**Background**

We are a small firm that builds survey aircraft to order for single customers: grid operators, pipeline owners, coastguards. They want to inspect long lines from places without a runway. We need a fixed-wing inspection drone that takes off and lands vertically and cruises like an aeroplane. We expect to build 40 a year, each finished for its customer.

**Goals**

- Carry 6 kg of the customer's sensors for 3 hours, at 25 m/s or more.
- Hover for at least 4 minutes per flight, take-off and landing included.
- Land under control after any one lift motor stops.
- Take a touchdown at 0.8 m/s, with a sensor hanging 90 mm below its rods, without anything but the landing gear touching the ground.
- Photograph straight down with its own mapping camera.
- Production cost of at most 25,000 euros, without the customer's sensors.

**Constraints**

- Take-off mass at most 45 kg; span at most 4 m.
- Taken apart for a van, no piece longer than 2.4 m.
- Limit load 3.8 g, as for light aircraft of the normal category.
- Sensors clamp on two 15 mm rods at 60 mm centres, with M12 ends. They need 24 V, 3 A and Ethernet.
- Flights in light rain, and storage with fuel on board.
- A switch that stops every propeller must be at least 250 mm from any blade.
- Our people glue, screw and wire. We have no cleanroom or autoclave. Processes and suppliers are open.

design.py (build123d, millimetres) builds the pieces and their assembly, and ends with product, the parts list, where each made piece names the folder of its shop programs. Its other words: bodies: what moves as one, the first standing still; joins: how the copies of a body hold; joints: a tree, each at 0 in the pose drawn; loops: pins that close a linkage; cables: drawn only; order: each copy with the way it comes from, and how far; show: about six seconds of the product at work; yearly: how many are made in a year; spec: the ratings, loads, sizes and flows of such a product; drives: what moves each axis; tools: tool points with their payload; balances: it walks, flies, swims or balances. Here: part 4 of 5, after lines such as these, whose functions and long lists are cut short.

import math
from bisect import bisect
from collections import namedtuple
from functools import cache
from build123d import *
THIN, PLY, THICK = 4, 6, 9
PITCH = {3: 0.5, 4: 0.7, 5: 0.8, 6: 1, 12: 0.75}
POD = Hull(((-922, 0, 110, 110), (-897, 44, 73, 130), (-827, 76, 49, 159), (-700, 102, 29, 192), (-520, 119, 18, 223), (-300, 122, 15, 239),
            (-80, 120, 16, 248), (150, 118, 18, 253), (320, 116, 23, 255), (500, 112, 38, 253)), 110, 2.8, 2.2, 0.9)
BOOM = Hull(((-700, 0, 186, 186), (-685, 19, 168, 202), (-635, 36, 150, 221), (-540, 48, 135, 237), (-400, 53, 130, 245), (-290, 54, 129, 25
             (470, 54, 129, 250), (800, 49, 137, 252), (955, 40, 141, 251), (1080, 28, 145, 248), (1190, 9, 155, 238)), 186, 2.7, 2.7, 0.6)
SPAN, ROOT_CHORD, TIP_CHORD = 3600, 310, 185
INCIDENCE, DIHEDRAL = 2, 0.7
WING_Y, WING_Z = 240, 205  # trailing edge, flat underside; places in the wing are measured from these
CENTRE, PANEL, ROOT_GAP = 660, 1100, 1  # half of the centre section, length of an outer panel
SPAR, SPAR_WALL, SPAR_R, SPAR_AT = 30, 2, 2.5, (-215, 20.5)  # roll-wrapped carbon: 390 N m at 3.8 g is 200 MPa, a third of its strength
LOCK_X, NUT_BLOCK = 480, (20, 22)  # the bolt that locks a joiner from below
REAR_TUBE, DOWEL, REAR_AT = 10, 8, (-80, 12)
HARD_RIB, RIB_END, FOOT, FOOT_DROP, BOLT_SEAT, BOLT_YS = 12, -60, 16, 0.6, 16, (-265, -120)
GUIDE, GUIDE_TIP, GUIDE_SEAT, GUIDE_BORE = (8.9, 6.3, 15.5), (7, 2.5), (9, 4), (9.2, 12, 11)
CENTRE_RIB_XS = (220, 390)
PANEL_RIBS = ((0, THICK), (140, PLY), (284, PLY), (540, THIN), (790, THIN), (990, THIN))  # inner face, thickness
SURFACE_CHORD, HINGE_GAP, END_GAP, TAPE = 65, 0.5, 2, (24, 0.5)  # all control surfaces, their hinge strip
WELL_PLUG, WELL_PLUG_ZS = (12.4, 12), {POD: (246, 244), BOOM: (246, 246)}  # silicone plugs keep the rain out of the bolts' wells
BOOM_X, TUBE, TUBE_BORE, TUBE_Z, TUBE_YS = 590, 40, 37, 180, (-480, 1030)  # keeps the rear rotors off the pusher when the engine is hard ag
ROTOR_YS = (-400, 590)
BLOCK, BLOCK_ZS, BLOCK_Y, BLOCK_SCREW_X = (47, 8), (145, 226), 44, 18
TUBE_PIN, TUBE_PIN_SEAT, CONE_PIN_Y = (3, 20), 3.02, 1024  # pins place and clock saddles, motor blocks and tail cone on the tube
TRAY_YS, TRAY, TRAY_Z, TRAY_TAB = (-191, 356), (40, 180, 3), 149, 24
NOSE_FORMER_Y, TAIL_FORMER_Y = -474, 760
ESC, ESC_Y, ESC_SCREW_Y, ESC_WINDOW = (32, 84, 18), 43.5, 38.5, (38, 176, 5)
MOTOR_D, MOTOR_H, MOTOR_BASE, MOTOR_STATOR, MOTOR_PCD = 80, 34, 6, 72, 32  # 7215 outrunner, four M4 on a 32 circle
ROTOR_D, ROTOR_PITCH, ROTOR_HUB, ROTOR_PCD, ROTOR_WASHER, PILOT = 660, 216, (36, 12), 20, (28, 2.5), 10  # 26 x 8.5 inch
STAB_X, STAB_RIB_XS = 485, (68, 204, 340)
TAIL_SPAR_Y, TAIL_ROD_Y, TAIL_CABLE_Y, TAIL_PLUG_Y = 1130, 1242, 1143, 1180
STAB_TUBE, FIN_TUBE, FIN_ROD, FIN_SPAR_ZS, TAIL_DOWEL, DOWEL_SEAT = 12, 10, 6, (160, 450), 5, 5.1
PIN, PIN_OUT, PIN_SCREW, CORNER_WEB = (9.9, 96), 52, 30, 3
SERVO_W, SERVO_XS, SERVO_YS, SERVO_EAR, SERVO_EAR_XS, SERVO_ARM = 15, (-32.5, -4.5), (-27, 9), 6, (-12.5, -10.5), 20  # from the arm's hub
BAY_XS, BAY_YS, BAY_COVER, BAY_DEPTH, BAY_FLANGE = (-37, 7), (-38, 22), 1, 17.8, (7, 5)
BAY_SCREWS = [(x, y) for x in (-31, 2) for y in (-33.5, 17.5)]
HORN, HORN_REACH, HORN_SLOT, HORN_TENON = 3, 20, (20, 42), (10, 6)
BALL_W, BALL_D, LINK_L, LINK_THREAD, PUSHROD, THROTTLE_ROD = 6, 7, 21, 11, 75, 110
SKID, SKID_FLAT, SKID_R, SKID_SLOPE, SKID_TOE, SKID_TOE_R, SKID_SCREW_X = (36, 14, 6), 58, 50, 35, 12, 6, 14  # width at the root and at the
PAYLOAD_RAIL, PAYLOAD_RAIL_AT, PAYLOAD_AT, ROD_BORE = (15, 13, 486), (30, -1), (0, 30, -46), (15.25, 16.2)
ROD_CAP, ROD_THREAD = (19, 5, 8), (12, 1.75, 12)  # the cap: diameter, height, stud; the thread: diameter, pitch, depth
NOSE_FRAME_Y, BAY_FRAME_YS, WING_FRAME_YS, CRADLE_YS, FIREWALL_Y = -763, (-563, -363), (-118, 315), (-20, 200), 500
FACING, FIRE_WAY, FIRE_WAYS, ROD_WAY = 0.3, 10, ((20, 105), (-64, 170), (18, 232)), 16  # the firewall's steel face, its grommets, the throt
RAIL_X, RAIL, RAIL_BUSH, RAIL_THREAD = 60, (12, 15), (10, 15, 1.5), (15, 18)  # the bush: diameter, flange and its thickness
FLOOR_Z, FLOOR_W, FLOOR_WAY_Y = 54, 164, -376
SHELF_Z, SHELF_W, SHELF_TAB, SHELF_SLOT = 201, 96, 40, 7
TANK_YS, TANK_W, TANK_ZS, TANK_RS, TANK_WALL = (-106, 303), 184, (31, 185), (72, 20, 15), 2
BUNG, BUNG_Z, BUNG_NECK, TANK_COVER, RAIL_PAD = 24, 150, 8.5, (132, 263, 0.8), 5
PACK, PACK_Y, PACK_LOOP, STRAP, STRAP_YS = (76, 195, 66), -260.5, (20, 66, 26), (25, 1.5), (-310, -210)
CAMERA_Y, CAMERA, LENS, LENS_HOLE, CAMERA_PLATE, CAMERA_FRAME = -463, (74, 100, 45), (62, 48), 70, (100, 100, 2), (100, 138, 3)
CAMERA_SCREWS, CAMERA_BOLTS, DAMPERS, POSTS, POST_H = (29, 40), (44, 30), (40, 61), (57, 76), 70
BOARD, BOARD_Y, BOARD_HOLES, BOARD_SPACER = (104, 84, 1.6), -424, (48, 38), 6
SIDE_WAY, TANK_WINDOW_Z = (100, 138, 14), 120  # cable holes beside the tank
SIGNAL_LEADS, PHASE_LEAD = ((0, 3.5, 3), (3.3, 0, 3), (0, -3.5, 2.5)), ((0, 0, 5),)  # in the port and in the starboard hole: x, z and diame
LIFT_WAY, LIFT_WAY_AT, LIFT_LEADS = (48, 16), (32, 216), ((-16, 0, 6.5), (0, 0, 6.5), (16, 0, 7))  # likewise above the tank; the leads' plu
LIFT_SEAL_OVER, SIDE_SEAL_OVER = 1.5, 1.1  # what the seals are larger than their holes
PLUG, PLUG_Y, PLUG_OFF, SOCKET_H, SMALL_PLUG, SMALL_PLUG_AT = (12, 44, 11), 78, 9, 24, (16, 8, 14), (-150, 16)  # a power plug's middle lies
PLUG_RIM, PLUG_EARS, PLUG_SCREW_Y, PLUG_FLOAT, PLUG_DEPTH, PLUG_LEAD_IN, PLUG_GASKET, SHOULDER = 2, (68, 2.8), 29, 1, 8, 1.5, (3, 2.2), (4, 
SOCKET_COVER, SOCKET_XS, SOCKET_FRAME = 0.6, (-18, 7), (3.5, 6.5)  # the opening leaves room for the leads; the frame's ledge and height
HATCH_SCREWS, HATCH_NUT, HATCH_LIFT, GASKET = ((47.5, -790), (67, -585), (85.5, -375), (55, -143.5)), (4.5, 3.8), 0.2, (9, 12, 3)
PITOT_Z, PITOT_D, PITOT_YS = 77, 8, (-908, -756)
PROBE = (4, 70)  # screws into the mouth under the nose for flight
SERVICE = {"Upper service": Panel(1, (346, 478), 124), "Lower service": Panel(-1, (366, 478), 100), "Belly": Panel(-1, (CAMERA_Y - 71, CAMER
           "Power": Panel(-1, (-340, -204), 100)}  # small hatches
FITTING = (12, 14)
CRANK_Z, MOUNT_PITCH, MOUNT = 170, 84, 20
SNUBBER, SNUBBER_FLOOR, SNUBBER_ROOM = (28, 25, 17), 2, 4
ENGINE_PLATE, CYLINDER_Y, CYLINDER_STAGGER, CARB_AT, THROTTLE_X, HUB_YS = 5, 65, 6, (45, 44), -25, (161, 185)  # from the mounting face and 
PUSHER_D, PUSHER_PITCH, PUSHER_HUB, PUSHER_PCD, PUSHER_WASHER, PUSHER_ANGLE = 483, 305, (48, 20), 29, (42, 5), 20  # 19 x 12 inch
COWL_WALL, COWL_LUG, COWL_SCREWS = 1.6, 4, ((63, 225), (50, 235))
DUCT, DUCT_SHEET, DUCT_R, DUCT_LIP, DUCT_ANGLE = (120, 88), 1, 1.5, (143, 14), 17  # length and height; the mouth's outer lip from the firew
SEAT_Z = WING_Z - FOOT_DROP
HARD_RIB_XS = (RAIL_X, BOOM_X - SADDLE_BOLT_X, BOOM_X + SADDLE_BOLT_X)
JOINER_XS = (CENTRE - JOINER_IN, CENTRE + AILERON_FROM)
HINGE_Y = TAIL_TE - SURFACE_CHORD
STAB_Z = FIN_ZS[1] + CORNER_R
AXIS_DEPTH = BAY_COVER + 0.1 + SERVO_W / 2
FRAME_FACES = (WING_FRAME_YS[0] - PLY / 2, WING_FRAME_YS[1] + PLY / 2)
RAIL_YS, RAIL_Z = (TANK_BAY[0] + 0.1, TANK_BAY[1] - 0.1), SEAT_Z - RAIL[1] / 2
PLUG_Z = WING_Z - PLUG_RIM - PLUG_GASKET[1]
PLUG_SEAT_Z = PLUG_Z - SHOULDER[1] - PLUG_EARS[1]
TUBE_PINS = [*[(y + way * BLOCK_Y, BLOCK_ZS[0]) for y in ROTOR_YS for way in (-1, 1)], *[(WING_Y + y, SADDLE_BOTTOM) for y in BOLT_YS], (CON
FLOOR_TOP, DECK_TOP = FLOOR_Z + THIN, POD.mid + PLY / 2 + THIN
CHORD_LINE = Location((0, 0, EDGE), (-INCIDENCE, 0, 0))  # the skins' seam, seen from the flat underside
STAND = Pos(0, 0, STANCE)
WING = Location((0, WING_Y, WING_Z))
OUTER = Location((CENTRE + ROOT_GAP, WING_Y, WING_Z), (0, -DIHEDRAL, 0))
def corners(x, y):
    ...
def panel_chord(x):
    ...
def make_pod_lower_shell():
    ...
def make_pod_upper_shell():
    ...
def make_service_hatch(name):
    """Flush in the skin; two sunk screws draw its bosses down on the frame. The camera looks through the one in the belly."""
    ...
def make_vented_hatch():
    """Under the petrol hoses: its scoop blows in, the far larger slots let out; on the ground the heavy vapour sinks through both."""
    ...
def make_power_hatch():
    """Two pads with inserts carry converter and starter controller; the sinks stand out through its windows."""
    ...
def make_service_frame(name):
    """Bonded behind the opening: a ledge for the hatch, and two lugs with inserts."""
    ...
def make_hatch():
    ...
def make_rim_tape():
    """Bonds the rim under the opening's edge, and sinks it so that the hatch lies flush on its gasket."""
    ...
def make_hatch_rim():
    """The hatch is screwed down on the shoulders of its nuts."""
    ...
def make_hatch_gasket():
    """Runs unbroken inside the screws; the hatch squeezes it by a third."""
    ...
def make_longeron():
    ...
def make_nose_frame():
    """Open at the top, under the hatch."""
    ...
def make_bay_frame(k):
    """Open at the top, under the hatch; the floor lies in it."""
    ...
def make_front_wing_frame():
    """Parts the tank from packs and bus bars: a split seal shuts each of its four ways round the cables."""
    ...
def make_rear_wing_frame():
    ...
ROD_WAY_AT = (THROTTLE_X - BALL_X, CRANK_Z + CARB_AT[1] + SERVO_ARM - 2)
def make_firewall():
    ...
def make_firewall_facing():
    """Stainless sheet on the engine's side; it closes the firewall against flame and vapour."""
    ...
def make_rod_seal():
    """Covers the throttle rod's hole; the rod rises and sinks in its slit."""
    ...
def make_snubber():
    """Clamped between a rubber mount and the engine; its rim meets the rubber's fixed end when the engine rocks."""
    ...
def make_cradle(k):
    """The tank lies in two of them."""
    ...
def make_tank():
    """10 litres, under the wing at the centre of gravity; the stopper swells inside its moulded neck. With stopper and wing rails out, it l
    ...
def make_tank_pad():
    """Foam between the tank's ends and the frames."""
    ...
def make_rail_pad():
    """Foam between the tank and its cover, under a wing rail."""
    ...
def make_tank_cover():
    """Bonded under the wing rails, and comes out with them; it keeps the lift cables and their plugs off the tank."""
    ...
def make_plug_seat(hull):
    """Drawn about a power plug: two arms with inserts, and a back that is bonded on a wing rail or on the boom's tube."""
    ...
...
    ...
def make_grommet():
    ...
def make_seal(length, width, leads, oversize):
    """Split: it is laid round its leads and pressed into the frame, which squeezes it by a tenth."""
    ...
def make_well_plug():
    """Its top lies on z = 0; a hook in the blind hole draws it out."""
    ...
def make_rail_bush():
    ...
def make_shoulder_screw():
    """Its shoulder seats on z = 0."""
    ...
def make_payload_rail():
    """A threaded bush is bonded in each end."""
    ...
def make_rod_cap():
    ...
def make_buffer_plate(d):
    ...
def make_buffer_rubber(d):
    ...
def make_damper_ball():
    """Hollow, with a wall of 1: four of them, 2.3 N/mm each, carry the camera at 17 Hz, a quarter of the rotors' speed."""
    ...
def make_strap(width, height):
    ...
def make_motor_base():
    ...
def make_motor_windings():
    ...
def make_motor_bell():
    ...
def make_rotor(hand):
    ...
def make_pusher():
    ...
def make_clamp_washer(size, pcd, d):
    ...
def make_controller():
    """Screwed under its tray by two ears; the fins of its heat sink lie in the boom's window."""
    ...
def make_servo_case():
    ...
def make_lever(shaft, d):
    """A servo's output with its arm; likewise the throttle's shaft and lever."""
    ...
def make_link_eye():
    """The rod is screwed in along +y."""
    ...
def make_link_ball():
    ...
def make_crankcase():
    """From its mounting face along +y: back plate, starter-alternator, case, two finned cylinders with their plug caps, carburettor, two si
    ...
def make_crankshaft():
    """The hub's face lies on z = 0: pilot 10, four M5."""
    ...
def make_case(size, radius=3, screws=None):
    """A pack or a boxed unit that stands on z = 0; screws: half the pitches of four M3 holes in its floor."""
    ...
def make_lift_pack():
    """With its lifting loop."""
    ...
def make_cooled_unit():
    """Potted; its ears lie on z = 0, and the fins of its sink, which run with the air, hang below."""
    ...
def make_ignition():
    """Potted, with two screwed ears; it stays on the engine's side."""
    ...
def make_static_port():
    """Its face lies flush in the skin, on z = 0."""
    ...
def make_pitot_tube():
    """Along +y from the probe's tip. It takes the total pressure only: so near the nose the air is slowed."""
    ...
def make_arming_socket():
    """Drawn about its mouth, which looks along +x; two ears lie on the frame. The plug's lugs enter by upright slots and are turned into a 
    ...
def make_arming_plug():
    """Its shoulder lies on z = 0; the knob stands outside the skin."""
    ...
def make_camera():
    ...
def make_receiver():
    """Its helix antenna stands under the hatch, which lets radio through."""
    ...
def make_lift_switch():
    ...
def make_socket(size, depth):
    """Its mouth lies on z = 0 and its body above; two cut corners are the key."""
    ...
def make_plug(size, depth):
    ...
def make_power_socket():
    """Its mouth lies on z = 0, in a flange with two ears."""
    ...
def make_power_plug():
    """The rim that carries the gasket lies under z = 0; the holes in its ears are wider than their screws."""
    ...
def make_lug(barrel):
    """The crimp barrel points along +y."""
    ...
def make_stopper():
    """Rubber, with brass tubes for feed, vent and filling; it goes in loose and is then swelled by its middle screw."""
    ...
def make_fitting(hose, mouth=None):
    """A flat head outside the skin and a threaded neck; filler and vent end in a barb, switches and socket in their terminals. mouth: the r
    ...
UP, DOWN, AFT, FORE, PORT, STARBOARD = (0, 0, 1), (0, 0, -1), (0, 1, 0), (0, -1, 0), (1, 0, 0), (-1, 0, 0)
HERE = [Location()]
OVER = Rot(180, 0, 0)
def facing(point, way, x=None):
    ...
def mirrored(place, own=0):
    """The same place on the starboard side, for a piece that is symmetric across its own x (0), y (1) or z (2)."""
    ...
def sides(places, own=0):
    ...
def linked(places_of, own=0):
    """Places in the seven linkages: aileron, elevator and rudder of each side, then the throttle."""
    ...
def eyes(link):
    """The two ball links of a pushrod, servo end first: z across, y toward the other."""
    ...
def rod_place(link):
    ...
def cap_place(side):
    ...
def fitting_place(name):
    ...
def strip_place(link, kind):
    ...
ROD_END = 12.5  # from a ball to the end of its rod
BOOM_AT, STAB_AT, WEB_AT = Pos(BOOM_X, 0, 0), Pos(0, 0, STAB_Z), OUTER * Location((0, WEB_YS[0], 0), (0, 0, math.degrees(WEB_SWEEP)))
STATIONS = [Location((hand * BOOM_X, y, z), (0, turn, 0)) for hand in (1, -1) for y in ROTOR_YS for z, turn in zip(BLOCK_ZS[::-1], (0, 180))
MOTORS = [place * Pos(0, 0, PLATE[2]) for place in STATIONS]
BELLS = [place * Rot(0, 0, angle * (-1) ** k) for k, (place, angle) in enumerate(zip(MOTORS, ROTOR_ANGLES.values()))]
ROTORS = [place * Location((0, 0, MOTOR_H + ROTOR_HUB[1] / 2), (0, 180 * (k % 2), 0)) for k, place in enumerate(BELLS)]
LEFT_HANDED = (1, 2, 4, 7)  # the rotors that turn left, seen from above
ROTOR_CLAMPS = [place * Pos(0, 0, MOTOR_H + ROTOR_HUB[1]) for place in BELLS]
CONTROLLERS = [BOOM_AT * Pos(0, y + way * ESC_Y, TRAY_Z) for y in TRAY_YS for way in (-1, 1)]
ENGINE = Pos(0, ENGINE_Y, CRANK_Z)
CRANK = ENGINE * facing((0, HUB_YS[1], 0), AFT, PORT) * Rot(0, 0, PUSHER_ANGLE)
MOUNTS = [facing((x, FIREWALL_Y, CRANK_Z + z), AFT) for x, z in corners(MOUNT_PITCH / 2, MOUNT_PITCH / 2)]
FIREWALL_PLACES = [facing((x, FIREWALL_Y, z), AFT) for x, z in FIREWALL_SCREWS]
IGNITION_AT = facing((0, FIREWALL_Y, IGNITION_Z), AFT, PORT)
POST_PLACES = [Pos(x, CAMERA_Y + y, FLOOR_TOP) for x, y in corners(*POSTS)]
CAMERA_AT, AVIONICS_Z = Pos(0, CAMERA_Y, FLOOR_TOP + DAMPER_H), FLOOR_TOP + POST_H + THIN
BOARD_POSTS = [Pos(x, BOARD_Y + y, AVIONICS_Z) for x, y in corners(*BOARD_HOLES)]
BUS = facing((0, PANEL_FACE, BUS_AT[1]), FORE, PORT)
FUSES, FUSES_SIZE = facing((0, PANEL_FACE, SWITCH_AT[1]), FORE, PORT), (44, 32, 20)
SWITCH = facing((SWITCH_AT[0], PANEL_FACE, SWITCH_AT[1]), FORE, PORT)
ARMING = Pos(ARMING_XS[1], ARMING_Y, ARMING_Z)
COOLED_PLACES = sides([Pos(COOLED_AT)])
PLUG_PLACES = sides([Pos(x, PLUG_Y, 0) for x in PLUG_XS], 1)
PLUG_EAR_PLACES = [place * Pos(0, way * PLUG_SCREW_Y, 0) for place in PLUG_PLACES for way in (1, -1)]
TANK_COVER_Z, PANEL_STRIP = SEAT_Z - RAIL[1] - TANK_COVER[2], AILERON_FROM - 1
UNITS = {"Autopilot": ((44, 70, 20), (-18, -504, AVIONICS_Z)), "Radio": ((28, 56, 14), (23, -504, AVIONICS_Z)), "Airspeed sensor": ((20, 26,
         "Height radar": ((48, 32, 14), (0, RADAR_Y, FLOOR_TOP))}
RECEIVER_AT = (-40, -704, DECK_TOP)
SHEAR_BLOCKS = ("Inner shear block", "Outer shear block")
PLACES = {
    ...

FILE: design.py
    "Post screw": [place * Pos(0, 0, -THIN) * OVER for place in POST_PLACES] + [place * Pos(0, 0, POST_H + THIN) for place in POST_PLACES],
    "Board spacer": BOARD_POSTS,
    "Board screw": [place * Pos(0, 0, BOARD_SPACER + BOARD[2]) for place in BOARD_POSTS],
    "Board nut": [place * Pos(0, 0, -THIN) * OVER for place in BOARD_POSTS],
    "Mount plate": MOUNTS + [place * Pos(0, 0, MOUNT) * OVER for place in MOUNTS],
    "Mount rubber": MOUNTS,
    "Mount washer": [place * Pos(0, 0, -FACING - THICK) * OVER for place in MOUNTS],
    "Mount screw": [place * Pos(0, 0, -FACING - THICK - WASHERS[6][2]) * OVER for place in MOUNTS],
    "Snubber": [place * Pos(0, 0, MOUNT + SNUBBER_FLOOR) * OVER for place in MOUNTS],
    "Engine screw": [place * Pos(0, 0, MOUNT + SNUBBER_FLOOR + ENGINE_PLATE) for place in MOUNTS],
    "Pusher screw": [CRANK * Pos(x, y, PUSHER_HUB[1] + PUSHER_WASHER[1]) for x, y in bolt_circle(PUSHER_PCD)],
    "Cowl nut": [place * Pos(0, 0, -FACING - THICK) * OVER for place in FIREWALL_PLACES],
    "Cowl screw": [place * Pos(0, 0, COWL_LUG) for place in FIREWALL_PLACES[:4]],
    "Ignition screw": [place * Pos(0, 0, EAR) for place in FIREWALL_PLACES[4:6]],
    "Duct screw": [place * Pos(0, 0, DUCT_SHEET) for place in FIREWALL_PLACES[6:]],
    "Grommet": [facing((x, FIREWALL_Y, z), AFT) for x, z in FIRE_WAYS],

    "Hard rib": sides([WING * Pos(x, 0, 0) for x in HARD_RIB_XS]),
    "Centre rib": sides([WING * Pos(x, 0, 0) for x in CENTRE_RIB_XS]),
    "End rib": sides([WING * Pos(CENTRE - THICK / 2, 0, 0)]),
    "Boom fairing": sides([BOOM_AT]),
    "Wing bolt": sides([WING * Pos(x, y, BOLT_SEAT) for x in HARD_RIB_XS for y in BOLT_YS]),
    "Well plug": sides([Pos(x, WING_Y + y, z) for x, hull in zip(HARD_RIB_XS, (POD, BOOM, BOOM)) for y, z in zip(BOLT_YS, WELL_PLUG_ZS[hull])]),
    **{name: [place * Pos(0, 0, z) for place in PLUG_PLACES]
       for name, z in (("Socket frame", WING_Z), ("Socket cover", WING_Z), ("Power socket", WING_Z - PLUG_RIM), ("Power plug", PLUG_Z), ("Plug gasket", PLUG_Z))},
    "Socket insert": [place * Pos(0, 0, WING_Z + SOCKET_COVER) * OVER for place in PLUG_EAR_PLACES],
    "Socket screw": [place * Pos(0, 0, WING_Z - PLUG_RIM) * OVER for place in PLUG_EAR_PLACES],
    "Rail seat": PLUG_PLACES[::2],
    "Boom seat": PLUG_PLACES[1::2],
    **{name: [place * Pos(0, 0, PLUG_SEAT_Z) for place in PLUG_EAR_PLACES] for name in ("Plug insert", "Plug screw")},
    "Guide sleeve": sides([Pos(x, WING_Y + y, SEAT_Z - GUIDE_SEAT[1]) for x in HARD_RIB_XS[:2] for y in BOLT_YS]),
    "Servo socket": sides([WING * facing((CENTRE, *SMALL_PLUG_AT), STARBOARD, AFT), facing((STAB_X + 0.2, TAIL_PLUG_Y, STAB_Z), PORT, AFT)]),
    "Servo plug": sides([OUTER * facing((0, *SMALL_PLUG_AT), STARBOARD, AFT), facing((STAB_X, TAIL_PLUG_Y, STAB_Z), PORT, AFT)]),
    **{f"Wing rib {k + 1}": sides([OUTER * Pos(start + thickness / 2, 0, 0)]) for k, (start, thickness) in enumerate(PANEL_RIBS)},
    "Spar web": sides([WEB_AT], 1),
    **{name: sides([OUTER * Pos(0, 0, SPAR_AT[1] - (PANEL_RIBS[k][0] + PANEL_RIBS[k + 1][0]) / 2 * math.tan(math.radians(DIHEDRAL)))], 2) for k, name in enumerate(SHEAR_BLOCKS)},
    "Panel edge strip": sides([OUTER * Pos(PANEL_STRIP / 2, 0, 0)]),
    "Joiner nose": sides([WING * Pos(JOINER_XS[0], *SPAR_AT)], 1),
    "Spar cap": sides([cap_place(-1), cap_place(1)], 1),
    "Aileron spar": sides([OUTER * Pos(0, -SURFACE_CHORD - HINGE_GAP - THIN / 2, 0)], 1),
    "Joiner": sides([WING * Pos(JOINER_XS[0], *SPAR_AT)], 1),
    "Nut block": sides([WING * Pos(LOCK_X, *SPAR_AT)]),
    "Lock bolt": sides([WING * Pos(LOCK_X, SPAR_AT[0], SPAR_AT[1] - SPAR / 2) * OVER]),
    "Wing dowel": sides([WING * facing((CENTRE - 45, *REAR_AT), PORT)]),

    "Boom upper shell": sides([BOOM_AT]),
    "Boom lower shell": sides([BOOM_AT]),
    "Boom tape": sides([BOOM_AT * Location((0, 0, BOOM.mid), (0, turn, 0)) for turn in (0, 180)], 2),
    "Boom tube": sides([BOOM_AT]),
    "Tube pin": sides([BOOM_AT * Pos(0, y, z) for y, z in TUBE_PINS]),
    "Nose former": sides([BOOM_AT * Pos(0, NOSE_FORMER_Y, 0)]),
    "Tail former": sides([BOOM_AT * Pos(0, TAIL_FORMER_Y, 0)]),
    "Tray former": sides([BOOM_AT * Pos(0, y + way * (TRAY[1] + THIN) / 2, 0) for y in TRAY_YS for way in (-1, 1)]),
    "Tray": sides([BOOM_AT * Pos(0, y, TRAY_Z) for y in TRAY_YS]),
    "Motor block": sides([BOOM_AT * Pos(0, y + way * BLOCK_Y, 0) for y in ROTOR_YS for way in (-1, 1)]),
    "Saddle": sides([BOOM_AT * Pos(0, WING_Y + y, 0) for y in BOLT_YS], 1),
    "Controller": sides(CONTROLLERS),
    "Controller screw": sides([place * Pos(0, way * ESC_SCREW_Y, -2.5) * OVER for place in CONTROLLERS for way in (-1, 1)]),
    "Motor plate": STATIONS,
    "Plate screw": [place * Pos(x, y, 0) for place in MOTORS for x, y in corners(BLOCK_SCREW_X, BLOCK_Y)],
    "Motor screw": [place * Pos(x, y, 0) * OVER for place in STATIONS for x, y in bolt_circle(MOTOR_PCD)],
    "Motor base": MOTORS,
    "Motor windings": MOTORS,
    "Motor bell": BELLS,
    "Left-hand rotor": [place for k, place in enumerate(ROTORS) if k in LEFT_HANDED],
    "Right-hand rotor": [place for k, place in enumerate(ROTORS) if k not in LEFT_HANDED],
    "Rotor washer": ROTOR_CLAMPS,
    "Rotor screw": [place * Pos(x, y, ROTOR_WASHER[1]) for place in ROTOR_CLAMPS for x, y in bolt_circle(ROTOR_PCD)],

    "Tail cone": sides([BOOM_AT]),
    "Fin tube": sides([Pos(BOOM_X, TAIL_SPAR_Y, FIN_SPAR_ZS[0])]),
    "Fin rod": sides([Pos(BOOM_X, TAIL_ROD_Y, FIN_SPAR_ZS[0])]),
    "Stabiliser rib": sides([STAB_AT * Pos(x, 0, 0) for x in STAB_RIB_XS]),
    "Stabiliser end rib": sides([STAB_AT * Pos(STAB_X - THICK / 2, 0, 0)]),
    "Stabiliser pin": sides([facing((STAB_X + PIN_OUT, TAIL_SPAR_Y, STAB_Z), PORT, UP)]),
    "Stabiliser dowel": sides([facing((STAB_X - 9.5, TAIL_ROD_Y, STAB_Z), PORT)]),
    "Stabiliser screw": sides([Pos(STAB_X + PIN_SCREW, TAIL_SPAR_Y, STAB_Z - 8) * OVER]),

    "Aileron": sides([AILERON.hinge]),
    "Rudder": sides([RUDDER.hinge]),
    "Aileron hinge": sides([strip_place(AILERON, "aileron")]),
    "Elevator hinge": sides([strip_place(ELEVATOR, "elevator")]),
    "Rudder hinge": sides([strip_place(RUDDER, "rudder")]),
    "Horn": sides([link.hinge for link in (AILERON, ELEVATOR, RUDDER)]),
    "Port servo frame": [AILERON.bay, ELEVATOR.bay, THROTTLE.bay],
    "Starboard servo frame": [mirrored(AILERON.bay), mirrored(ELEVATOR.bay)],
    "Servo": linked(lambda link: [link.bay * Pos(0, 0, AXIS_DEPTH)], 2),
    "Servo arm": linked(lambda link: [link.bay * Pos(0, 0, AXIS_DEPTH)], 1),
    "Servo cover": linked(lambda link: [link.bay * Pos(0, 0, BAY_COVER / 2)], 2),
    "Cover screw": linked(lambda link: [link.bay * Pos(x, y, 0) * OVER for x, y in BAY_SCREWS]),
    "Link eye": linked(eyes),
    "Link ball": linked(eyes),
    "Ball screw": linked(lambda link: [place * Pos(0, 0, BALL_W / 2) for place in eyes(link)]),
    "Ball nut": linked(lambda link: [place * Pos(0, 0, -BALL_W / 2 - HORN) * OVER for place in eyes(link)]),
    "Pushrod": sides([rod_place(link) for link in (AILERON, ELEVATOR, RUDDER)]),
}


def placed(name, piece):
    return [STAND * place * piece for place in PLACES[name]]


if __name__ == "__main__":
    assembly = Compound(children=[
        STAND * make_pod_lower_shell(),  # Pod lower shell-1
        STAND * make_pod_upper_shell(),  # Pod upper shell-1
        STAND * Pos(0, 0, HATCH_LIFT) * make_hatch(),  # Hatch-1
        STAND * make_rim_tape(),  # Rim tape-1
        STAND * make_hatch_rim(),  # Hatch rim-1
        STAND * make_hatch_gasket(),  # Hatch gasket-1
        *placed("Hatch nut", make_hatch_nut()),  # Hatch nut
        *placed("Hatch screw", make_screw(3, 6, button=True)),  # Hatch screw
        STAND * make_service_hatch("Upper service"),  # Upper service hatch-1
        STAND * make_vented_hatch(),  # Lower service hatch-1
        STAND * make_service_hatch("Belly"),  # Belly hatch-1
        STAND * make_power_hatch(),  # Power hatch-1
        STAND * make_service_frame("Upper service"),  # Upper service frame-1
        STAND * make_service_frame("Lower service"),  # Lower service frame-1
        STAND * make_service_frame("Belly"),  # Belly frame-1
        STAND * make_service_frame("Power"),  # Power frame-1
        *placed("Service insert", make_hanging(4, 3, 6)),  # Service insert
        *placed("Service screw", make_screw(3, 8, button=True)),  # Service screw
        STAND * fitting_place("Safety switch") * make_fitting(hose=False),  # Safety switch-1
        STAND * fitting_place("Backup switch") * make_fitting(hose=False, mouth=(6, 1.6)),  # Backup switch-1
        STAND * fitting_place("Payload socket") * make_fitting(hose=False, mouth=(9, 8)),  # Payload socket-1
        STAND * fitting_place("Filler") * make_fitting(hose=True),  # Filler-1
        STAND * fitting_place("Vent") * make_fitting(hose=True),  # Vent-1
        *placed("Panel nut", make_hexagon(FITTING[0], *PANEL_NUT)),  # Panel nut
        *placed("Static port", make_static_port()),  # Static port
        *placed("Longeron", make_longeron()),  # Longeron
        STAND * make_nose_frame(),  # Nose frame-1
        STAND * make_bay_frame(0),  # Front bay frame-1
        STAND * make_bay_frame(1),  # Rear bay frame-1
        STAND * make_front_wing_frame(),  # Front wing frame-1
        *placed("Lift lead seal", make_seal(*LIFT_WAY, LIFT_LEADS, LIFT_SEAL_OVER)),  # Lift lead seal
        *placed("Signal lead seal", make_seal(SIDE_WAY[2], SIDE_WAY[2], SIGNAL_LEADS, SIDE_SEAL_OVER)),  # Signal lead seal
        *placed("Phase lead seal", make_seal(SIDE_WAY[2], SIDE_WAY[2], PHASE_LEAD, SIDE_SEAL_OVER)),  # Phase lead seal
        STAND * make_rear_wing_frame(),  # Rear wing frame-1
        STAND * make_firewall(),  # Firewall-1
        STAND * make_firewall_facing(),  # Firewall facing-1
        *placed("Grommet", make_grommet()),  # Grommet
        STAND * Pos(ROD_WAY_AT[0], FIREWALL_Y, ROD_WAY_AT[1]) * make_rod_seal(),  # Rod seal-1
        STAND * make_cradle(0),  # Front cradle-1
        STAND * make_cradle(1),  # Rear cradle-1
        STAND * make_tank(),  # Tank-1
        STAND * facing((0, TANK_YS[1] + BUNG_NECK, BUNG_Z), AFT, STARBOARD) * make_stopper(),  # Tank stopper-1
        STAND * Pos(0, FRAME_FACES[0] + PLY + 2 + TANK_COVER[1] / 2, TANK_COVER_Z) * make_tank_cover(),  # Tank cover-1
        *placed("Tank pad", make_tank_pad()),  # Tank pad
        *placed("Rail pad", make_rail_pad()),  # Rail pad
        *placed("Wing rail", make_wing_rail()),  # Wing rail
        *placed("Rail bush", make_rail_bush()),  # Rail bush
        *placed("Rail screw", make_screw(5, 20)),  # Rail screw
        *placed("Rail seat", make_plug_seat(POD)),  # Rail seat
        STAND * Pos(0, 0, FLOOR_Z) * make_floor(),  # Floor-1
        *placed("Pack stop", make_pack_stop()),  # Pack stop
        STAND * Pos(0, 0, DECK_TOP - THIN) * make_nose_deck(),  # Nose deck-1
        STAND * Pos(0, CAMERA_Y, AVIONICS_Z - THIN) * make_avionics_deck(),  # Avionics deck-1

        STAND * Pos(0, 0, SHELF_Z) * make_shelf(),  # Shelf-1
        *placed("Front keelson", make_keelson("Front")),  # Front keelson
        *placed("Rear keelson", make_keelson("Rear")),  # Rear keelson
        *placed("Front gear foot", make_gear_foot("Front")),  # Front gear foot
        *placed("Rear gear foot", make_gear_foot("Rear")),  # Rear gear foot
        *placed("Gear mount", make_gear_mount()),  # Gear mount
        *placed("Gear bolt", make_screw(4, 30)),  # Gear bolt
        *placed("Payload rail", make_payload_rail()),  # Payload rail
        *placed("Rail cap", make_rod_cap()),  # Rail cap
        *placed("Skid", make_skid()),  # Skid
        *placed("Skid screw", make_screw(5, 16)),  # Skid screw
        *placed("Glide", make_glide()),  # Glide
        *placed("Frame bolt", make_screw(4, 10)),  # Frame bolt
        *placed("Frame nut", make_flange_nut(PLY)),  # Frame nut
        STAND * BUS * make_bus_holder(),  # Bus holder-1
        *placed("Bus bar", make_bus_bar()),  # Bus bar
        *placed("Bar screw", make_tapping_screw(2.9)),  # Bar screw
        *placed("Lug", make_lug(8)),  # Lug
        *placed("Small lug", make_lug(5)),  # Small lug
        *placed("Bus bolt", make_screw(5, 10)),  # Bus bolt
        *placed("Bus nut", make_hexagon(5, *LOCK_NUTS[5])),  # Bus nut
        STAND * BUS * make_bus_cover(),  # Bus cover-1
        *placed("Bus cover screw", make_tapping_screw(2.9)),  # Bus cover screw
        STAND * FUSES * make_case(FUSES_SIZE),  # Fuse block-1
        STAND * SWITCH * make_lift_switch(),  # Lift switch-1
        STAND * ARMING * make_arming_socket(),  # Arming socket-1
        STAND * ARMING * facing((0, 0, 0), PORT, AFT) * make_arming_plug(),  # Arming plug-1
        *placed("Lift pack", make_lift_pack()),  # Lift pack
        *placed("Pack strap", make_strap(2 * PACK[0] + 2, PACK[2] + THIN)),  # Pack strap
        STAND * Pos(*BACKUP_AT, DECK_TOP) * make_case(BACKUP),  # Backup pack-1
        STAND * Pos(*BACKUP_AT, DECK_TOP + (BACKUP[2] - THIN) / 2) * make_strap(BACKUP[0], BACKUP[2] + THIN),  # Backup strap-1
        STAND * Pos(*COMPUTER_AT, DECK_TOP) * make_case(COMPUTER, 5),  # Mission computer-1
        STAND * Pos(*COMPUTER_AT, DECK_TOP + (COMPUTER[2] - THIN) / 2) * make_strap(COMPUTER[0], COMPUTER[2] + THIN),  # Computer strap-1
        STAND * Pos(RECEIVER_AT) * make_receiver(),  # RTK receiver-1
        STAND * Pos(UNITS["Autopilot"][1]) * make_case(UNITS["Autopilot"][0]),  # Autopilot-1
        STAND * Pos(UNITS["Radio"][1]) * make_case(UNITS["Radio"][0]),  # Radio-1
        STAND * Pos(UNITS["Airspeed sensor"][1]) * make_case(UNITS["Airspeed sensor"][0]),  # Airspeed sensor-1
        STAND * Pos(UNITS["Height radar"][1]) * make_case(UNITS["Height radar"][0]),  # Height radar-1
        STAND * COOLED_PLACES[0] * make_cooled_unit(),  # Converter-1
        STAND * COOLED_PLACES[1] * make_cooled_unit(),  # Starter controller-1
        *placed("Unit insert", make_hanging(4, 3, 6)),  # Unit insert
        *placed("Unit screw", make_screw(3, 8, button=True)),  # Unit screw
        STAND * Pos(0, PITOT_YS[0] - PROBE[1], PITOT_Z) * make_pitot_tube(),  # Pitot tube-1
        STAND * CAMERA_AT * make_camera_frame(),  # Camera frame-1
        STAND * CAMERA_AT * Pos(0, 0, -CAMERA_PLATE[2]) * make_camera_plate(),  # Camera plate-1
        STAND * CAMERA_AT * make_camera(),  # Camera-1
        *placed("Camera screw", make_screw(3, 6)),  # Camera screw
        *placed("Damper plate", make_buffer_plate(4)),  # Damper plate
        *placed("Damper rubber", make_damper_ball()),  # Damper rubber
        *placed("Damper washer", make_washer(4)),  # Damper washer
        *placed("Floor screw", make_screw(4, 8)),  # Floor screw
        *placed("Damper screw", make_screw(4, 6)),  # Damper screw
        *placed("Post", make_hexagon(3, 5.5, POST_H)),  # Post
        *placed("Post screw", make_screw(3, 10, button=True)),  # Post screw
        STAND * Pos(0, BOARD_Y, AVIONICS_Z + BOARD_SPACER) * make_power_board(),  # Power board-1
        *placed("Board spacer", make_round(6, 3.2, BOARD_SPACER)),  # Board spacer
        *placed("Board screw", make_screw(3, 16)),  # Board screw
        *placed("Board nut", make_hexagon(3, *LOCK_NUTS[3])),  # Board nut
        *placed("Mount plate", make_buffer_plate(6)),  # Mount plate
        *placed("Mount rubber", make_buffer_rubber(6)),  # Mount rubber
        *placed("Mount washer", make_washer(6)),  # Mount washer
        *placed("Mount screw", make_screw(6, 16)),  # Mount screw
        *placed("Snubber", make_snubber()),  # Snubber
        STAND * ENGINE * make_crankcase(),  # Engine-1
        STAND * CRANK * make_crankshaft(),  # Crankshaft-1
        STAND * THROTTLE.hinge * make_lever(30, 5),  # Throttle lever-1
        *placed("Engine screw", make_screw(6, 12)),  # Engine screw
        STAND * IGNITION_AT * make_ignition(),  # Ignition-1
        *placed("Ignition screw", make_screw(4, 10, button=True)),  # Ignition screw
        STAND * CRANK * Pos(0, 0, PUSHER_HUB[1] / 2) * OVER * make_pusher(),  # Pusher-1
        STAND * CRANK * Pos(0, 0, PUSHER_HUB[1]) * make_clamp_washer(PUSHER_WASHER, PUSHER_PCD, 5),  # Pusher washer-1
        *placed("Pusher screw", make_screw(5, 40)),  # Pusher screw
        STAND * make_cowl(),  # Cowl-1
        *placed("Cowl nut", make_flange_nut(THICK)),  # Cowl nut
        *placed("Cowl screw", make_screw(4, 12)),  # Cowl screw
        STAND * Pos(0, FIREWALL_Y, CRANK_Z) * make_cooling_duct(1),  # Port duct-1
        STAND * Pos(0, FIREWALL_Y, CRANK_Z) * make_cooling_duct(-1),  # Starboard duct-1
        *placed("Duct screw", make_screw(4, 8, button=True)),  # Duct screw

        STAND * WING * CHORD_LINE * make_centre_skin(1),  # Centre upper skin-1
        STAND * WING * CHORD_LINE * make_centre_skin(-1),  # Centre lower skin-1
        STAND * WING * make_centre_core(1),  # Centre upper core-1
        STAND * WING * make_centre_core(-1),  # Centre lower core-1
        STAND * WING * make_nose_tape(-CENTRE, CENTRE, lambda x: ROOT_CHORD),  # Centre nose tape-1
        STAND * WING * make_edge_strip(2 * CENTRE),  # Centre edge strip-1
        STAND * WING * Pos(0, *SPAR_AT) * make_centre_spar(),  # Centre spar-1
        STAND * WING * facing((-CENTRE, *REAR_AT), PORT) * make_round(REAR_TUBE, DOWEL + 0.1, 2 * CENTRE),  # Rear tube-1
        *placed("Hard rib", make_hard_rib()),  # Hard rib
        *placed("Centre rib", make_centre_rib()),  # Centre rib
        *placed("End rib", make_end_rib()),  # End rib
        STAND * make_fairing(POD),  # Pod fairing-1
        STAND * make_fairing_tail(),  # Fairing tail-1
        *placed("Boom fairing", make_fairing(BOOM)),  # Boom fairing
        *placed("Wing bolt", make_screw(6, 30)),  # Wing bolt
        *placed("Well plug", make_well_plug()),  # Well plug
        *placed("Guide sleeve", make_guide_sleeve()),  # Guide sleeve
        *placed("Socket frame", make_socket_frame()),  # Socket frame
        *placed("Socket insert", make_hanging(4, 3, 6)),  # Socket insert
        *placed("Socket cover", make_socket_cover()),  # Socket cover
        *placed("Power socket", make_power_socket()),  # Power socket
        *placed("Socket screw", make_screw(3, 8, button=True)),  # Socket screw
        *placed("Power plug", make_power_plug()),  # Power plug
        *placed("Plug gasket", make_plug_gasket()),  # Plug gasket
        *placed("Plug insert", make_hanging(4, 3, 4)),  # Plug insert
        *placed("Plug screw", make_shoulder_screw()),  # Plug screw
        *placed("Servo socket", make_socket(SMALL_PLUG, 5)),  # Servo socket
        *placed("Servo plug", make_plug(SMALL_PLUG, 5)),  # Servo plug
        STAND * PANEL_SKIN * make_panel_skin(1, 1),  # Port upper skin-1
        STAND * PANEL_SKIN * make_panel_skin(-1, 1),  # Port lower skin-1
        STAND * mirrored(PANEL_SKIN) * make_panel_skin(1, -1),  # Starboard upper skin-1
        STAND * mirrored(PANEL_SKIN) * make_panel_skin(-1, -1),  # Starboard lower skin-1
        STAND * OUTER * make_panel_core(1, 1),  # Port upper core-1
        STAND * OUTER * make_panel_core(-1, 1),  # Port lower core-1
        STAND * mirrored(OUTER) * make_panel_core(1, -1),  # Starboard upper core-1
        STAND * mirrored(OUTER) * make_panel_core(-1, -1),  # Starboard lower core-1
        STAND * OUTER * make_nose_tape(0, PANEL - 13, panel_chord),  # Port nose tape-1
        STAND * mirrored(OUTER) * make_nose_tape(0, PANEL - 13, panel_chord, -1),  # Starboard nose tape-1
        *placed("Panel edge strip", make_edge_strip(PANEL_STRIP)),  # Panel edge strip
        *placed("Wing rib 1", make_panel_rib(0)),  # Wing rib 1
        *placed("Wing rib 2", make_panel_rib(1)),  # Wing rib 2
        *placed("Wing rib 3", make_panel_rib(2)),  # Wing rib 3
        *placed("Wing rib 4", make_panel_rib(3)),  # Wing rib 4
        *placed("Wing rib 5", make_panel_rib(4)),  # Wing rib 5
        *placed("Wing rib 6", make_panel_rib(5)),  # Wing rib 6
        *placed("Spar web", make_web()),  # Spar web
        *placed("Inner shear block", make_shear_block(0)),  # Inner shear block
        *placed("Outer shear block", make_shear_block(1)),  # Outer shear block
        *placed("Spar cap", make_spar_cap()),  # Spar cap
        *placed("Aileron spar", make_aileron_spar()),  # Aileron spar
        *placed("Joiner", make_joiner()),  # Joiner
        *placed("Joiner nose", make_joiner_nose()),  # Joiner nose
        *placed("Nut block", make_nut_block()),  # Nut block
        *placed("Lock bolt", make_screw(6, 20, button=True)),  # Lock bolt
        *placed("Wing dowel", make_bullet_dowel(60)),  # Wing dowel
        STAND * OUTER * Pos(PANEL, 0, 0) * make_wing_tip(1),  # Port tip-1
        STAND * mirrored(OUTER * Pos(PANEL, 0, 0)) * make_wing_tip(-1),  # Starboard tip-1

        *placed("Boom upper shell", make_boom_shell(1)),  # Boom upper shell
        *placed("Boom lower shell", make_boom_shell(-1)),  # Boom lower shell
        *placed("Boom tape", make_boom_tape()),  # Boom tape
        *placed("Boom tube", make_boom_tube()),  # Boom tube
        *placed("Tube pin", make_round(TUBE_PIN[0], 0, TUBE_PIN[1], 0.3)),  # Tube pin
        *placed("Nose former", make_former(NOSE_FORMER_Y)),  # Nose former
        *placed("Tail former", make_former(TAIL_FORMER_Y)),  # Tail former
        *placed("Tray former", make_former(TRAY_YS[0], tray=True)),  # Tray former
        *placed("Tray", make_tray()),  # Tray
        *placed("Motor block", make_motor_block()),  # Motor block
        *placed("Saddle", make_saddle()),  # Saddle
        *placed("Boom seat", make_plug_seat(BOOM)),  # Boom seat
        *placed("Controller", make_controller()),  # Controller
        *placed("Controller screw", make_screw(3, 6)),  # Controller screw
        *placed("Motor plate", make_motor_plate()),  # Motor plate
        *placed("Plate screw", make_screw(4, 12)),  # Plate screw
        *placed("Motor screw", make_screw(4, 8)),  # Motor screw
        *placed("Motor base", make_motor_base()),  # Motor base
        *placed("Motor windings", make_motor_windings()),  # Motor windings
        *placed("Motor bell", make_motor_bell()),  # Motor bell
        *placed("Left-hand rotor", make_rotor(1)),  # Left-hand rotor
        *placed("Right-hand rotor", make_rotor(-1)),  # Right-hand rotor
        *placed("Rotor washer", make_clamp_washer(ROTOR_WASHER, ROTOR_PCD, 3)),  # Rotor washer
        *placed("Rotor screw", make_screw(3, 20)),  # Rotor screw

        *placed("Tail cone", make_tail_cone()),  # Tail cone
        STAND * BOOM_AT * make_fin(1),  # Port fin-1
        STAND * mirrored(BOOM_AT) * make_fin(-1),  # Starboard fin-1
        *placed("Fin tube", make_round(FIN_TUBE, FIN_TUBE - 2, FIN_SPAR_ZS[1] - FIN_SPAR_ZS[0])),  # Fin tube
        *placed("Fin rod", make_round(FIN_ROD, 0, FIN_SPAR_ZS[1] - FIN_SPAR_ZS[0])),  # Fin rod
        STAND * STAB_AT * make_stab_skin(1),  # Stabiliser upper skin-1
        STAND * STAB_AT * Rot(0, 180, 0) * make_stab_skin(-1),  # Stabiliser lower skin-1
        STAND * STAB_AT * make_stab_tape(),  # Stabiliser nose tape-1
        STAND * facing((-STAB_X, TAIL_SPAR_Y, STAB_Z), PORT) * make_round(STAB_TUBE, STAB_TUBE - 2, 2 * STAB_X),  # Stabiliser tube-1
        STAND * Pos(0, HINGE_Y - HINGE_GAP - THIN / 2, STAB_Z) * make_stab_spar(),  # Stabiliser spar-1
        *placed("Stabiliser rib", make_stab_rib()),  # Stabiliser rib
        *placed("Stabiliser end rib", make_stab_end_rib()),  # Stabiliser end rib
        *placed("Stabiliser pin", make_stab_pin()),  # Stabiliser pin
        *placed("Stabiliser dowel", make_round(TAIL_DOWEL, 0, 20, 0.5)),  # Stabiliser dowel
        *placed("Stabiliser screw", make_screw(3, 12, button=True)),  # Stabiliser screw

        *placed("Aileron", make_surface("aileron")),  # Aileron
        STAND * ELEVATOR.hinge * make_surface("elevator"),  # Port elevator-1
        STAND * mirrored(ELEVATOR.hinge) * make_surface("elevator", -1),  # Starboard elevator-1
        *placed("Rudder", make_surface("rudder")),  # Rudder
        *placed("Aileron hinge", make_hinge_strip("aileron")),  # Aileron hinge
        *placed("Elevator hinge", make_hinge_strip("elevator")),  # Elevator hinge
        *placed("Rudder hinge", make_hinge_strip("rudder")),  # Rudder hinge
        *placed("Horn", make_horn()),  # Horn
        *placed("Port servo frame", make_servo_frame(1)),  # Port servo frame
        *placed("Starboard servo frame", make_servo_frame(-1)),  # Starboard servo frame
        *placed("Servo", make_servo_case()),  # Servo
        *placed("Servo arm", make_lever(12, 6)),  # Servo arm
        *placed("Servo cover", make_servo_cover()),  # Servo cover
        *placed("Cover screw", make_tapping_screw(2.2)),  # Cover screw
        *placed("Link eye", make_link_eye()),  # Link eye
        *placed("Link ball", make_link_ball()),  # Link ball
        *placed("Ball screw", make_screw(3, 14)),  # Ball screw
        *placed("Ball nut", make_hexagon(3, *LOCK_NUTS[3])),  # Ball nut
        *placed("Pushrod", make_hanging(3, 0, PUSHROD - 2 * ROD_END)),  # Pushrod
        STAND * rod_place(THROTTLE) * make_hanging(3, 0, THROTTLE_ROD - 2 * ROD_END),  # Throttle rod-1
    ])


# ---------------------------------------------------------------- Names of copies

def twice(copies):
    return [copy for copy in copies for end in range(2)]


def every(*names):
    return [f"{name}-{k + 1}" for name in names for k in range(len(PLACES.get(name, HERE)))]


def share(name, k, of):
    """The copies that belong to the k-th of so many like units."""
    copies = every(name)
    return copies[k * len(copies) // of:(k + 1) * len(copies) // of]


def join(how, these, those):
    return [[a, b, how] for a in these for b in those]


def paired(how, these, those):
    return [[a, b, how] for a, b in zip(these, those)]


def numbers(vector):
    return [round(v, 3) for v in vector]


def standing(point):
    """Where a point of the airframe lies above the ground."""
    return numbers(at(STAND, *point))


SIDES = ("Port", "Starboard")
LINK_NAMES = [f"{side.lower()} {kind}" for side in SIDES for kind in SURFACES] + ["throttle"]
LINK_ENDS = ["Aileron-1", "Port elevator-1", "Rudder-1", "Aileron-2", "Starboard elevator-1", "Rudder-2", "Throttle lever-1"]
LINK_STRIPS = [f"{kind.capitalize()} hinge-{k}" for k in (1, 2) for kind in SURFACES]
LINK_FRAMES = ["Port servo frame-1", "Port servo frame-2", "Port fin-1", "Starboard servo frame-1", "Starboard servo frame-2", "Starboard fin-1", "Port servo frame-3"]
LINK_RODS = every("Pushrod", "Throttle rod")
ROTOR_COPIES = [f"Left-hand rotor-{LEFT_HANDED.index(k) + 1}" if k in LEFT_HANDED else f"Right-hand rotor-{k + 1 - bisect(LEFT_HANDED, k)}" for k in range(8)]
WING_RIBS = [f"Wing rib {k + 1}" for k in range(len(PANEL_RIBS))]
SERVICE_FRAMES, SHELLS = [f"{name} frame-1" for name in SERVICE], {1: "Pod upper shell-1", -1: "Pod lower shell-1"}
POD_FRAMES = ["Nose frame", "Front bay frame", "Rear bay frame", "Front wing frame", "Rear wing frame", "Firewall"]
SEALS = ("Lift lead seal", "Signal lead seal", "Phase lead seal")
PLUG_SEATS = ["Rail seat-1", "Boom seat-1", "Rail seat-2", "Boom seat-2"]

# ---------------------------------------------------------------- Pieces

GREY, BLACK, STEEL = "#4a4d55 paint", "black plastic", "blackened steel"


def made(material, finish, *names):
    return {name: {"folder": name.lower().replace(" ", "_"), "material": material, "finish": finish} for name in names}


def standard(size, *names, finish=STEEL):
    return {name: {"bought": size, "finish": finish} for name in names}


def bought(what, material, finish, grams, threads=(), **more):
    return {"bought": what, "material": material, "finish": finish, "grams": grams, **({"threads": threads} if threads else {}), **more}


def tapped(d, start, end, male=False, pitch=None):
    return {"male": male, "d": d, "pitch": pitch or PITCH[d], "from": numbers(start), "to": numbers(end)}


def tapped_along_z(d, places, start, end):
    return [tapped(d, (x, y, start), (x, y, end)) for x, y in places]


def rod_thread(start, depth, male=False):
    return tapped(ROD_THREAD[0], (0, 0, start), (0, 0, start + depth), male, ROD_THREAD[1])


MOTOR = "brushless outrunner motor 7215, 135 rpm/V, 52 V 1800 W"
TWIN = "opposed twin two-stroke petrol motor 60 cc 4 kW with carburettor, silencers and starter-alternator"
SERVO = "digital wing servo 15 mm, metal gears 300:1, 8.4 V, 2 N m"
BALL_LINK, DAMPER = "ball link M3", "silicone damper ball 18 x 15, 2.3 N/mm, two tapped holes M4"
ARM_THREAD = [tapped(3, (HORN / 2, 0, -SERVO_ARM), (-HORN / 2, 0, -SERVO_ARM))]
NECK = [tapped(FITTING[0], (0, 0, 0), (0, 0, -FITTING[1]), male=True)]
CARBON = ("carbon fibre", "#1b1c1f plastic")

PIECES = {
    **made("PC", GREY, "Pod lower shell", "Pod upper shell", "Hatch", "Hatch rim"),
    **made("ASA", GREY, "Centre upper skin", "Centre lower skin", "Port upper skin", "Port lower skin",
           "Starboard upper skin", "Starboard lower skin", "Boom upper shell", "Boom lower shell", "Stabiliser upper skin", "Stabiliser lower skin"),
    **made("PA12", GREY, "Cowl", "Pod fairing", "Fairing tail", "Boom fairing", "Port tip", "Starboard tip", "Tail cone", "Port fin", "Starboard fin",
           *[f"{name} hatch" for name in SERVICE]),
    **made("PA12", BLACK, "Joiner nose", "Port servo frame", "Starboard servo frame", *[f"{name} frame" for name in SERVICE], "Bus holder", "Bus cover",
           "Rail seat", "Boom seat", "Socket frame"),
    **made("plywood", "birch", *POD_FRAMES, "Front keelson", "Rear keelson", "Front cradle", "Rear cradle", "Floor", "Pack stop", "Nose deck", "Avionics deck", "Shelf",
           "Centre rib", "End rib", *WING_RIBS, "Spar web", "Nose former", "Tail former", "Tray former", "Stabiliser rib", "Stabiliser end rib"),
    **made("spruce", "spruce", "Longeron", *SHEAR_BLOCKS),
    **made("spruce", GREY, "Aileron spar", "Stabiliser spar"),
    **made("cedar", GREY, "Aileron", "Port elevator", "Starboard elevator", "Rudder"),
    **made("cedar", "cedar", "Centre edge strip", "Panel edge strip"),
    **made("fabric", GREY, "Aileron hinge", "Elevator hinge", "Rudder hinge"),
    **made("foam", "black rubber", "Tank pad", "Rail pad", "Plug gasket"),
    **made("silicone", "black rubber", "Rod seal"),
    **made("phenolic laminate", "#6b4a2b plastic", "Tank cover"),
    **made("HDPE", "#e8e6dc plastic", "Tank"),
    **made("aluminium 6061-T6", "aluminium", "Hard rib", "Nut block", "Motor block", "Saddle", "Snubber", "Tray", "Camera frame", "Camera plate"),
    **made("aluminium 7075-T6", "aluminium", "Wing rail", "Stabiliser pin"),
    **made("aluminium 7075-T6", "#17181a paint", "Skid", "Gear mount"),
    **made("aluminium 6061-T6", "#17181a paint", "Motor plate", "Horn", "Front gear foot", "Rear gear foot"),
    **made("aluminium 5052-H32", GREY, "Port duct", "Starboard duct", "Servo cover", "Socket cover"),
    **made("stainless steel 304", "steel", "Firewall facing"),
    **made("stainless steel 303", "steel", "Guide sleeve"),
    **made("copper", "tin", "Bus bar"),
    **made("FR4", "#14612f plastic", "Power board"),

    # Every screw that goes into metal without a lock nut is set with medium threadlocker
    **standard("ISO4762 M3x6", "Camera screw", "Controller screw"),
    **standard("ISO4762 M3x14", "Ball screw"),
    **standard("ISO4762 M3x16", "Board screw"),
    **standard("ISO4762 M3x20", "Rotor screw"),
    **standard("ISO4762 M4x6", "Damper screw"),
    **standard("ISO4762 M4x8", "Floor screw", "Motor screw"),
    **standard("ISO4762 M4x10", "Frame bolt"),
    **standard("ISO4762 M4x12", "Cowl screw", "Plate screw"),
    **standard("ISO4762 M4x30", "Gear bolt"),
    **standard("ISO4762 M5x10", "Bus bolt"),
    **standard("ISO4762 M5x16", "Skid screw"),
    **standard("ISO4762 M5x20", "Rail screw"),
    **standard("ISO4762 M5x40", "Pusher screw"),
    **standard("ISO4762 M6x12", "Engine screw"),
    **standard("ISO4762 M6x16", "Mount screw"),
    **standard("ISO4762 M6x30", "Wing bolt", finish="stainless steel"),
    **standard("ISO7380 M3x6", "Hatch screw"),
    **standard("ISO7380 M3x8", "Service screw", "Unit screw", "Socket screw"),
    **standard("ISO7380 M3x10", "Post screw"),
    **standard("ISO7380 M3x12", "Stabiliser screw"),
    **standard("ISO7380 M4x8", "Duct screw"),
    **standard("ISO7380 M4x10", "Ignition screw"),
    **standard("ISO7380 M6x20", "Lock bolt", finish="stainless steel"),
    **standard("TAPPING 2.2x6.5", "Cover screw"),
    **standard("TAPPING 2.9x9.5", "Bar screw", "Bus cover screw"),
    **standard("ISO10511 M3", "Board nut", "Ball nut"),
    **standard("ISO7040 M5", "Bus nut"),
    **standard("ISO7089 M4", "Damper washer"),
    **standard("ISO7089 M6", "Mount washer"),
    **standard("ISO2338 3x20", "Tube pin", finish="steel"),
    **standard("ISO2338 5x20", "Stabiliser dowel", finish="steel"),
    **standard("ROD M3x50", "Pushrod", finish="steel"),
    **standard("ROD M3x85", "Throttle rod", finish="steel"),
    **standard("INSERT M3x4", "Plug insert", finish="brass"),
    **standard("INSERT M3x6", "Service insert", "Unit insert", "Socket insert", finish="brass"),
    "Plug screw": bought("shoulder screw 4 x 3, M3 x 4, with a flat head 8", "stainless steel 304", "steel", 1.2, [tapped(3, (0, 0, 0), (0, 0, -4), male=True)]),
    "Rail bush": bought("flanged aluminium spacer bush 10 x 5.1 x 6.1", "aluminium", "aluminium", 1.6),
    "Rail cap": bought("end cap for a 15 mm rod, M12", "aluminium", "#17181a paint", 5, [rod_thread(0, -ROD_CAP[2], male=True)]),
    "Well plug": bought("silicone blanking plug for a 12 hole, 12 long", "silicone", "#4a4d55 plastic", 1.6),
    "Lift lead seal": bought("split FKM cable seal for a 48 x 16 slot and three 6.5 to 7 mm leads", "rubber FKM", "black rubber", 8),
    "Signal lead seal": bought("split FKM cable seal for a 14 hole and three 2.5 to 3 mm leads", "rubber FKM", "black rubber", 2),
    "Phase lead seal": bought("split FKM cable seal for a 14 hole and one 5 mm lead", "rubber FKM", "black rubber", 2),
    "Frame nut": bought("bond-in flange nut M4 x 6", "stainless steel 304", "steel", 1.5, tapped_along_z(4, [(0, 0)], 0.5 - PLY, 1)),
    "Hatch nut": bought("bond-in flange nut M3 x 5 with shoulder", "stainless steel 304", "steel", 0.7, tapped_along_z(3, [(0, 0)], 0, -HATCH_NUT[1] - 1.5)),
    "Rim tape": bought("double-sided structural acrylic tape 9 x 2.3", "acrylic", "black rubber", 26),
    "Hatch gasket": bought("self-adhesive EPDM foam strip 3 x 3", "foam", "black rubber", 3),
    "Grommet": bought("FKM membrane grommet for a 10 hole and 2.5 to 6 mm leads", "rubber FKM", "black rubber", 1),
    "Glide": bought("nylon glide foot 40 x 12 with stud M6 x 8", "PA6", BLACK, 16, [tapped(6, (0, 0, 0), (0, 0, -SKID[2] - 2), male=True)]),
    "Wing dowel": bought("bullet-nose dowel pin 8 x 60", "stainless steel 304", "steel", 22),
    **{name: bought("glass fibre joining tape, laid in epoxy", "glass fibre", "#d9dccf plastic", grams)
       for name, grams in (("Centre nose tape", 17), ("Port nose tape", 11), ("Starboard nose tape", 11), ("Stabiliser nose tape", 11), ("Boom tape", 13))},
    **{f"{wing} {side} core": bought("structural PVC foam 3 mm, 55 kg/m3, with a 50 g glass face laid in epoxy, cut from a template", "structural PVC", "#d9dccf plastic", grams)
       for wing, grams in (("Centre", 84), ("Port", 46), ("Starboard", 46)) for side in ("upper", "lower")},
    "Panel nut": bought("panel nut M12 x 0.75", "aluminium", "aluminium", 0.5, tapped_along_z(FITTING[0], [(0, 0)], 0, PANEL_NUT[1])),
    "Cowl nut": bought("bond-in flange nut M4 x 9", "stainless steel 304", "steel", 2, tapped_along_z(4, [(0, 0)], 0.5 - THICK, 1)),
    "Post": bought("aluminium hexagon pillar M3 x 70", "aluminium", "aluminium", 4, tapped_along_z(3, [(0, 0)], 0, 10) + tapped_along_z(3, [(0, 0)], POST_H, POST_H - 10)),
    "Board spacer": bought("nylon spacer 3.2 x 6 x 6", "PA6", "white plastic", 0.2),
    "Damper plate": bought(DAMPER, "aluminium", "aluminium", 0.8, tapped_along_z(4, [(0, 0)], 0, BUFFERS[4][2])),
    "Damper rubber": bought(DAMPER, "silicone", "black rubber", 0.7, flexible=True),
    "Mount plate": bought("rubber buffer mount 20 x 20 M6, two tapped holes", "zinc steel", "zinc steel", 6, tapped_along_z(6, [(0, 0)], 0, BUFFERS[6][2])),
    "Mount rubber": bought("rubber buffer mount 20 x 20 M6, two tapped holes", "rubber", "black rubber", 5, flexible=True),
    "Pack strap": bought("hook-and-loop battery strap 25 x 500", "fabric", "black fabric", 12, flexible=True),
    "Backup strap": bought("hook-and-loop battery strap 25 x 200", "fabric", "black fabric", 5, flexible=True),
    "Computer strap": bought("hook-and-loop strap 25 x 250", "fabric", "black fabric", 6, flexible=True),
    "Tank stopper": bought("expanding petrol tank stopper 24 mm, FKM, with three brass tubes, clunk, felt filter and three-wire capacitive level probe (5 to 10 V, 10 mA, 0 to 3.3 V out)", "rubber FKM", "black rubber", 45),

    "Filler": bought("self-closing petrol filler M12, FKM seals, for 3 mm hose", "aluminium", "#17181a paint", 8, NECK),
    "Vent": bought("petrol tank vent M12 with flame gauze, for 3 mm hose", "aluminium", "#17181a paint", 6, NECK),
    "Spar cap": bought("pultruded carbon fibre strip 10 x 2 x 993", *CARBON, 31),
    "Boom tube": bought("carbon fibre tube 40 x 37 x 1510, cut and drilled to order", *CARBON, 425),
    "Centre spar": bought("roll-wrapped square carbon fibre tube 30 x 26 x 1320, cut and drilled to order", *CARBON, 455),
    "Joiner": bought("roll-wrapped square carbon fibre tube 25.8 x 22.2 x 490, cut and drilled to order", *CARBON, 130),
    "Payload rail": bought("carbon fibre tube 15 x 13 x 486, both ends tapped M12", *CARBON, 36, [rod_thread(0, ROD_THREAD[2]), rod_thread(PAYLOAD_RAIL[2], -ROD_THREAD[2])]),
    "Rear tube": bought("carbon fibre tube 10 x 8.1 x 1320", *CARBON, 55),
    "Stabiliser tube": bought("carbon fibre tube 12 x 10 x 970", *CARBON, 53),
    "Fin tube": bought("carbon fibre tube 10 x 8 x 290", *CARBON, 13),
    "Fin rod": bought("carbon fibre rod 6 x 290", *CARBON, 13),

    "Motor base": bought(MOTOR, "aluminium", "#17181a paint", 75, tapped_along_z(4, bolt_circle(MOTOR_PCD), 0, MOTOR_BASE)),
    "Motor windings": bought(MOTOR, "copper", "copper", 190),
    "Motor bell": bought(MOTOR, "aluminium", "#17181a paint", 125, tapped_along_z(3, bolt_circle(ROTOR_PCD), MOTOR_H, MOTOR_H - 7)),
    "Controller": bought("brushless speed controller 100 V 60 A, isolated input, with 70 A fuse and heat sink", "aluminium", "#17181a paint", 75),
    "Left-hand rotor": bought("carbon propeller 26 x 8.5 CCW", *CARBON, 65),
    "Right-hand rotor": bought("carbon propeller 26 x 8.5 CW", *CARBON, 65),
    "Rotor washer": bought("propeller clamp plate 28, four M3 on 20", "aluminium", "#17181a paint", 3),
    "Engine": bought(TWIN, "aluminium", "aluminium", 2050),
    "Crankshaft": bought(TWIN, "steel", "#2456b8 paint", 430, tapped_along_z(5, bolt_circle(PUSHER_PCD), 0, -17)),
    "Throttle lever": bought(TWIN, "steel", "steel", 8, ARM_THREAD),
    "Pusher": bought("wooden pusher propeller 19 x 12", "beech", "beech", 85),
    "Pusher washer": bought("propeller clamp plate 42, four M5 on 29", "aluminium", "aluminium", 16),
    "Servo": bought(SERVO, "aluminium", BLACK, 42),
    "Servo arm": bought(SERVO, "aluminium", "#17181a paint", 4, ARM_THREAD),
    "Link eye": bought(BALL_LINK, "PA6-GF30", BLACK, 1, [tapped(3, (0, LINK_L, 0), (0, LINK_L - LINK_THREAD, 0))]),
    "Link ball": bought(BALL_LINK, "brass", "brass", 1),

    "Lift pack": bought("lithium polymer pack 7S 26 V 16 Ah 25 C with protection board, thermistor and lifting loop", "lithium cell", "#20242c plastic", 2350),
    "Backup pack": bought("lithium polymer pack 2S 7.4 V 5 Ah with protection board, charger, switch input, 30 A fuse and thermistor", "lithium cell", "#20242c plastic", 260),
    "Lift switch": bought("solid-state lift switch 100 V 400 A with precharge and surge clamp, isolated input, isolated outputs of voltage, current and pack temperature", "aluminium", "#17181a paint", 110),
    "Arming socket": bought("bayonet arming socket 100 V with detent, fuse 250 A and two-pole auxiliary contact", "PA6", BLACK, 70),
    "Arming plug": bought("anti-spark bayonet arming plug 100 V 250 A", "PA6", "#c0281e plastic", 25),
    "Fuse block": bought("fuse block 80 V, two 10 A blade fuses, each with its own return", "PA6", BLACK, 30),
    "Safety switch": bought("sealed two-pole latching push switch M12, 2 A", "stainless steel 304", "#17181a paint", 10, NECK),
    "Backup switch": bought("sealed key switch M12, 1 A, key removable when on or off", "stainless steel 304", "#17181a paint", 12, NECK),
    "Payload socket": bought("sealed push-pull socket M12, 8 pins, 24 V 3 A and Ethernet", "aluminium", "#17181a paint", 8, NECK),
    "Lug": bought("tinned copper cable lug M5, 10 to 16 mm2", "copper", "tin", 4),
    "Small lug": bought("tinned copper cable lug M5, 2.5 mm2", "copper", "tin", 1.5),
    "Power socket": bought("sealed blind-mate connector 2 x 150 A and 14 x 5 A, flanged socket", "PA6", BLACK, 24),
    "Power plug": bought("sealed blind-mate connector 2 x 150 A and 14 x 5 A, plug with float mount", "PA6", BLACK, 22),
    "Servo socket": bought("blind-mate servo connector 3 x 5 A, socket", "PA6", "#2f7d3a plastic", 2),
    "Servo plug": bought("blind-mate servo connector 3 x 5 A, plug", "PA6", "#2f7d3a plastic", 2),
    "Converter": bought("potted isolated DC converter with heat sink, 36 to 100 V in, 8.4 V 30 A and fused 24 V 3 A out", "aluminium", "aluminium", 175),
    "Starter controller": bought("potted starter-alternator controller 100 V 350 W with heat sink, 14-cell charger and opto-isolated control lead", "aluminium", "aluminium", 160),
    "Ignition": bought("twin electronic ignition unit 8.4 V 1 A with shielded leads, plug caps and isolated speed output", "aluminium", "aluminium", 180),
    "Autopilot": bought("autopilot 5 V 3 W, 18 outputs, 7 inputs, with damped inertial sensors, barometer and compass", "aluminium", "#d9772b paint", 85),
    "Mission computer": bought("mission computer 8 V 15 W with 5G modem and antennas", "aluminium", "#17181a paint", 300),
    "Radio": bought("telemetry radio 5 V 1 W with antenna", "aluminium", "aluminium", 45),
    "RTK receiver": bought("RTK satellite receiver 5 V 1 W with helix antenna", "ABS", BLACK, 60),
    "Airspeed sensor": bought("digital differential airspeed sensor 5 V", "ABS", BLACK, 8),
    "Pitot tube": bought("pitot tube 8 x 152 with screw-in probe 4 x 70", "aluminium", "#17181a paint", 15),
    "Static port": bought("flush static port 6 for 3 mm hose", "aluminium", "aluminium", 0.3),
    "Height radar": bought("radar altimeter 24 GHz 5 V 2 W", "ABS", "white plastic", 45),
    "Camera": bought("mapping camera 8 V 10 W with 35 mm lens", "aluminium", BLACK, 720, tapped_along_z(3, corners(*CAMERA_SCREWS), 0, 6)),
}
PIECES["Wing rail"]["threads"] = [*tapped_along_z(6, [(0, WING_Y + y) for y in BOLT_YS], -GUIDE_SEAT[1], -RAIL[1]),
                                  *[tapped(5, (0, y, -RAIL[1] / 2), (0, y + way * RAIL_THREAD[0], -RAIL[1] / 2)) for y, way in zip(RAIL_YS, (1, -1))]]
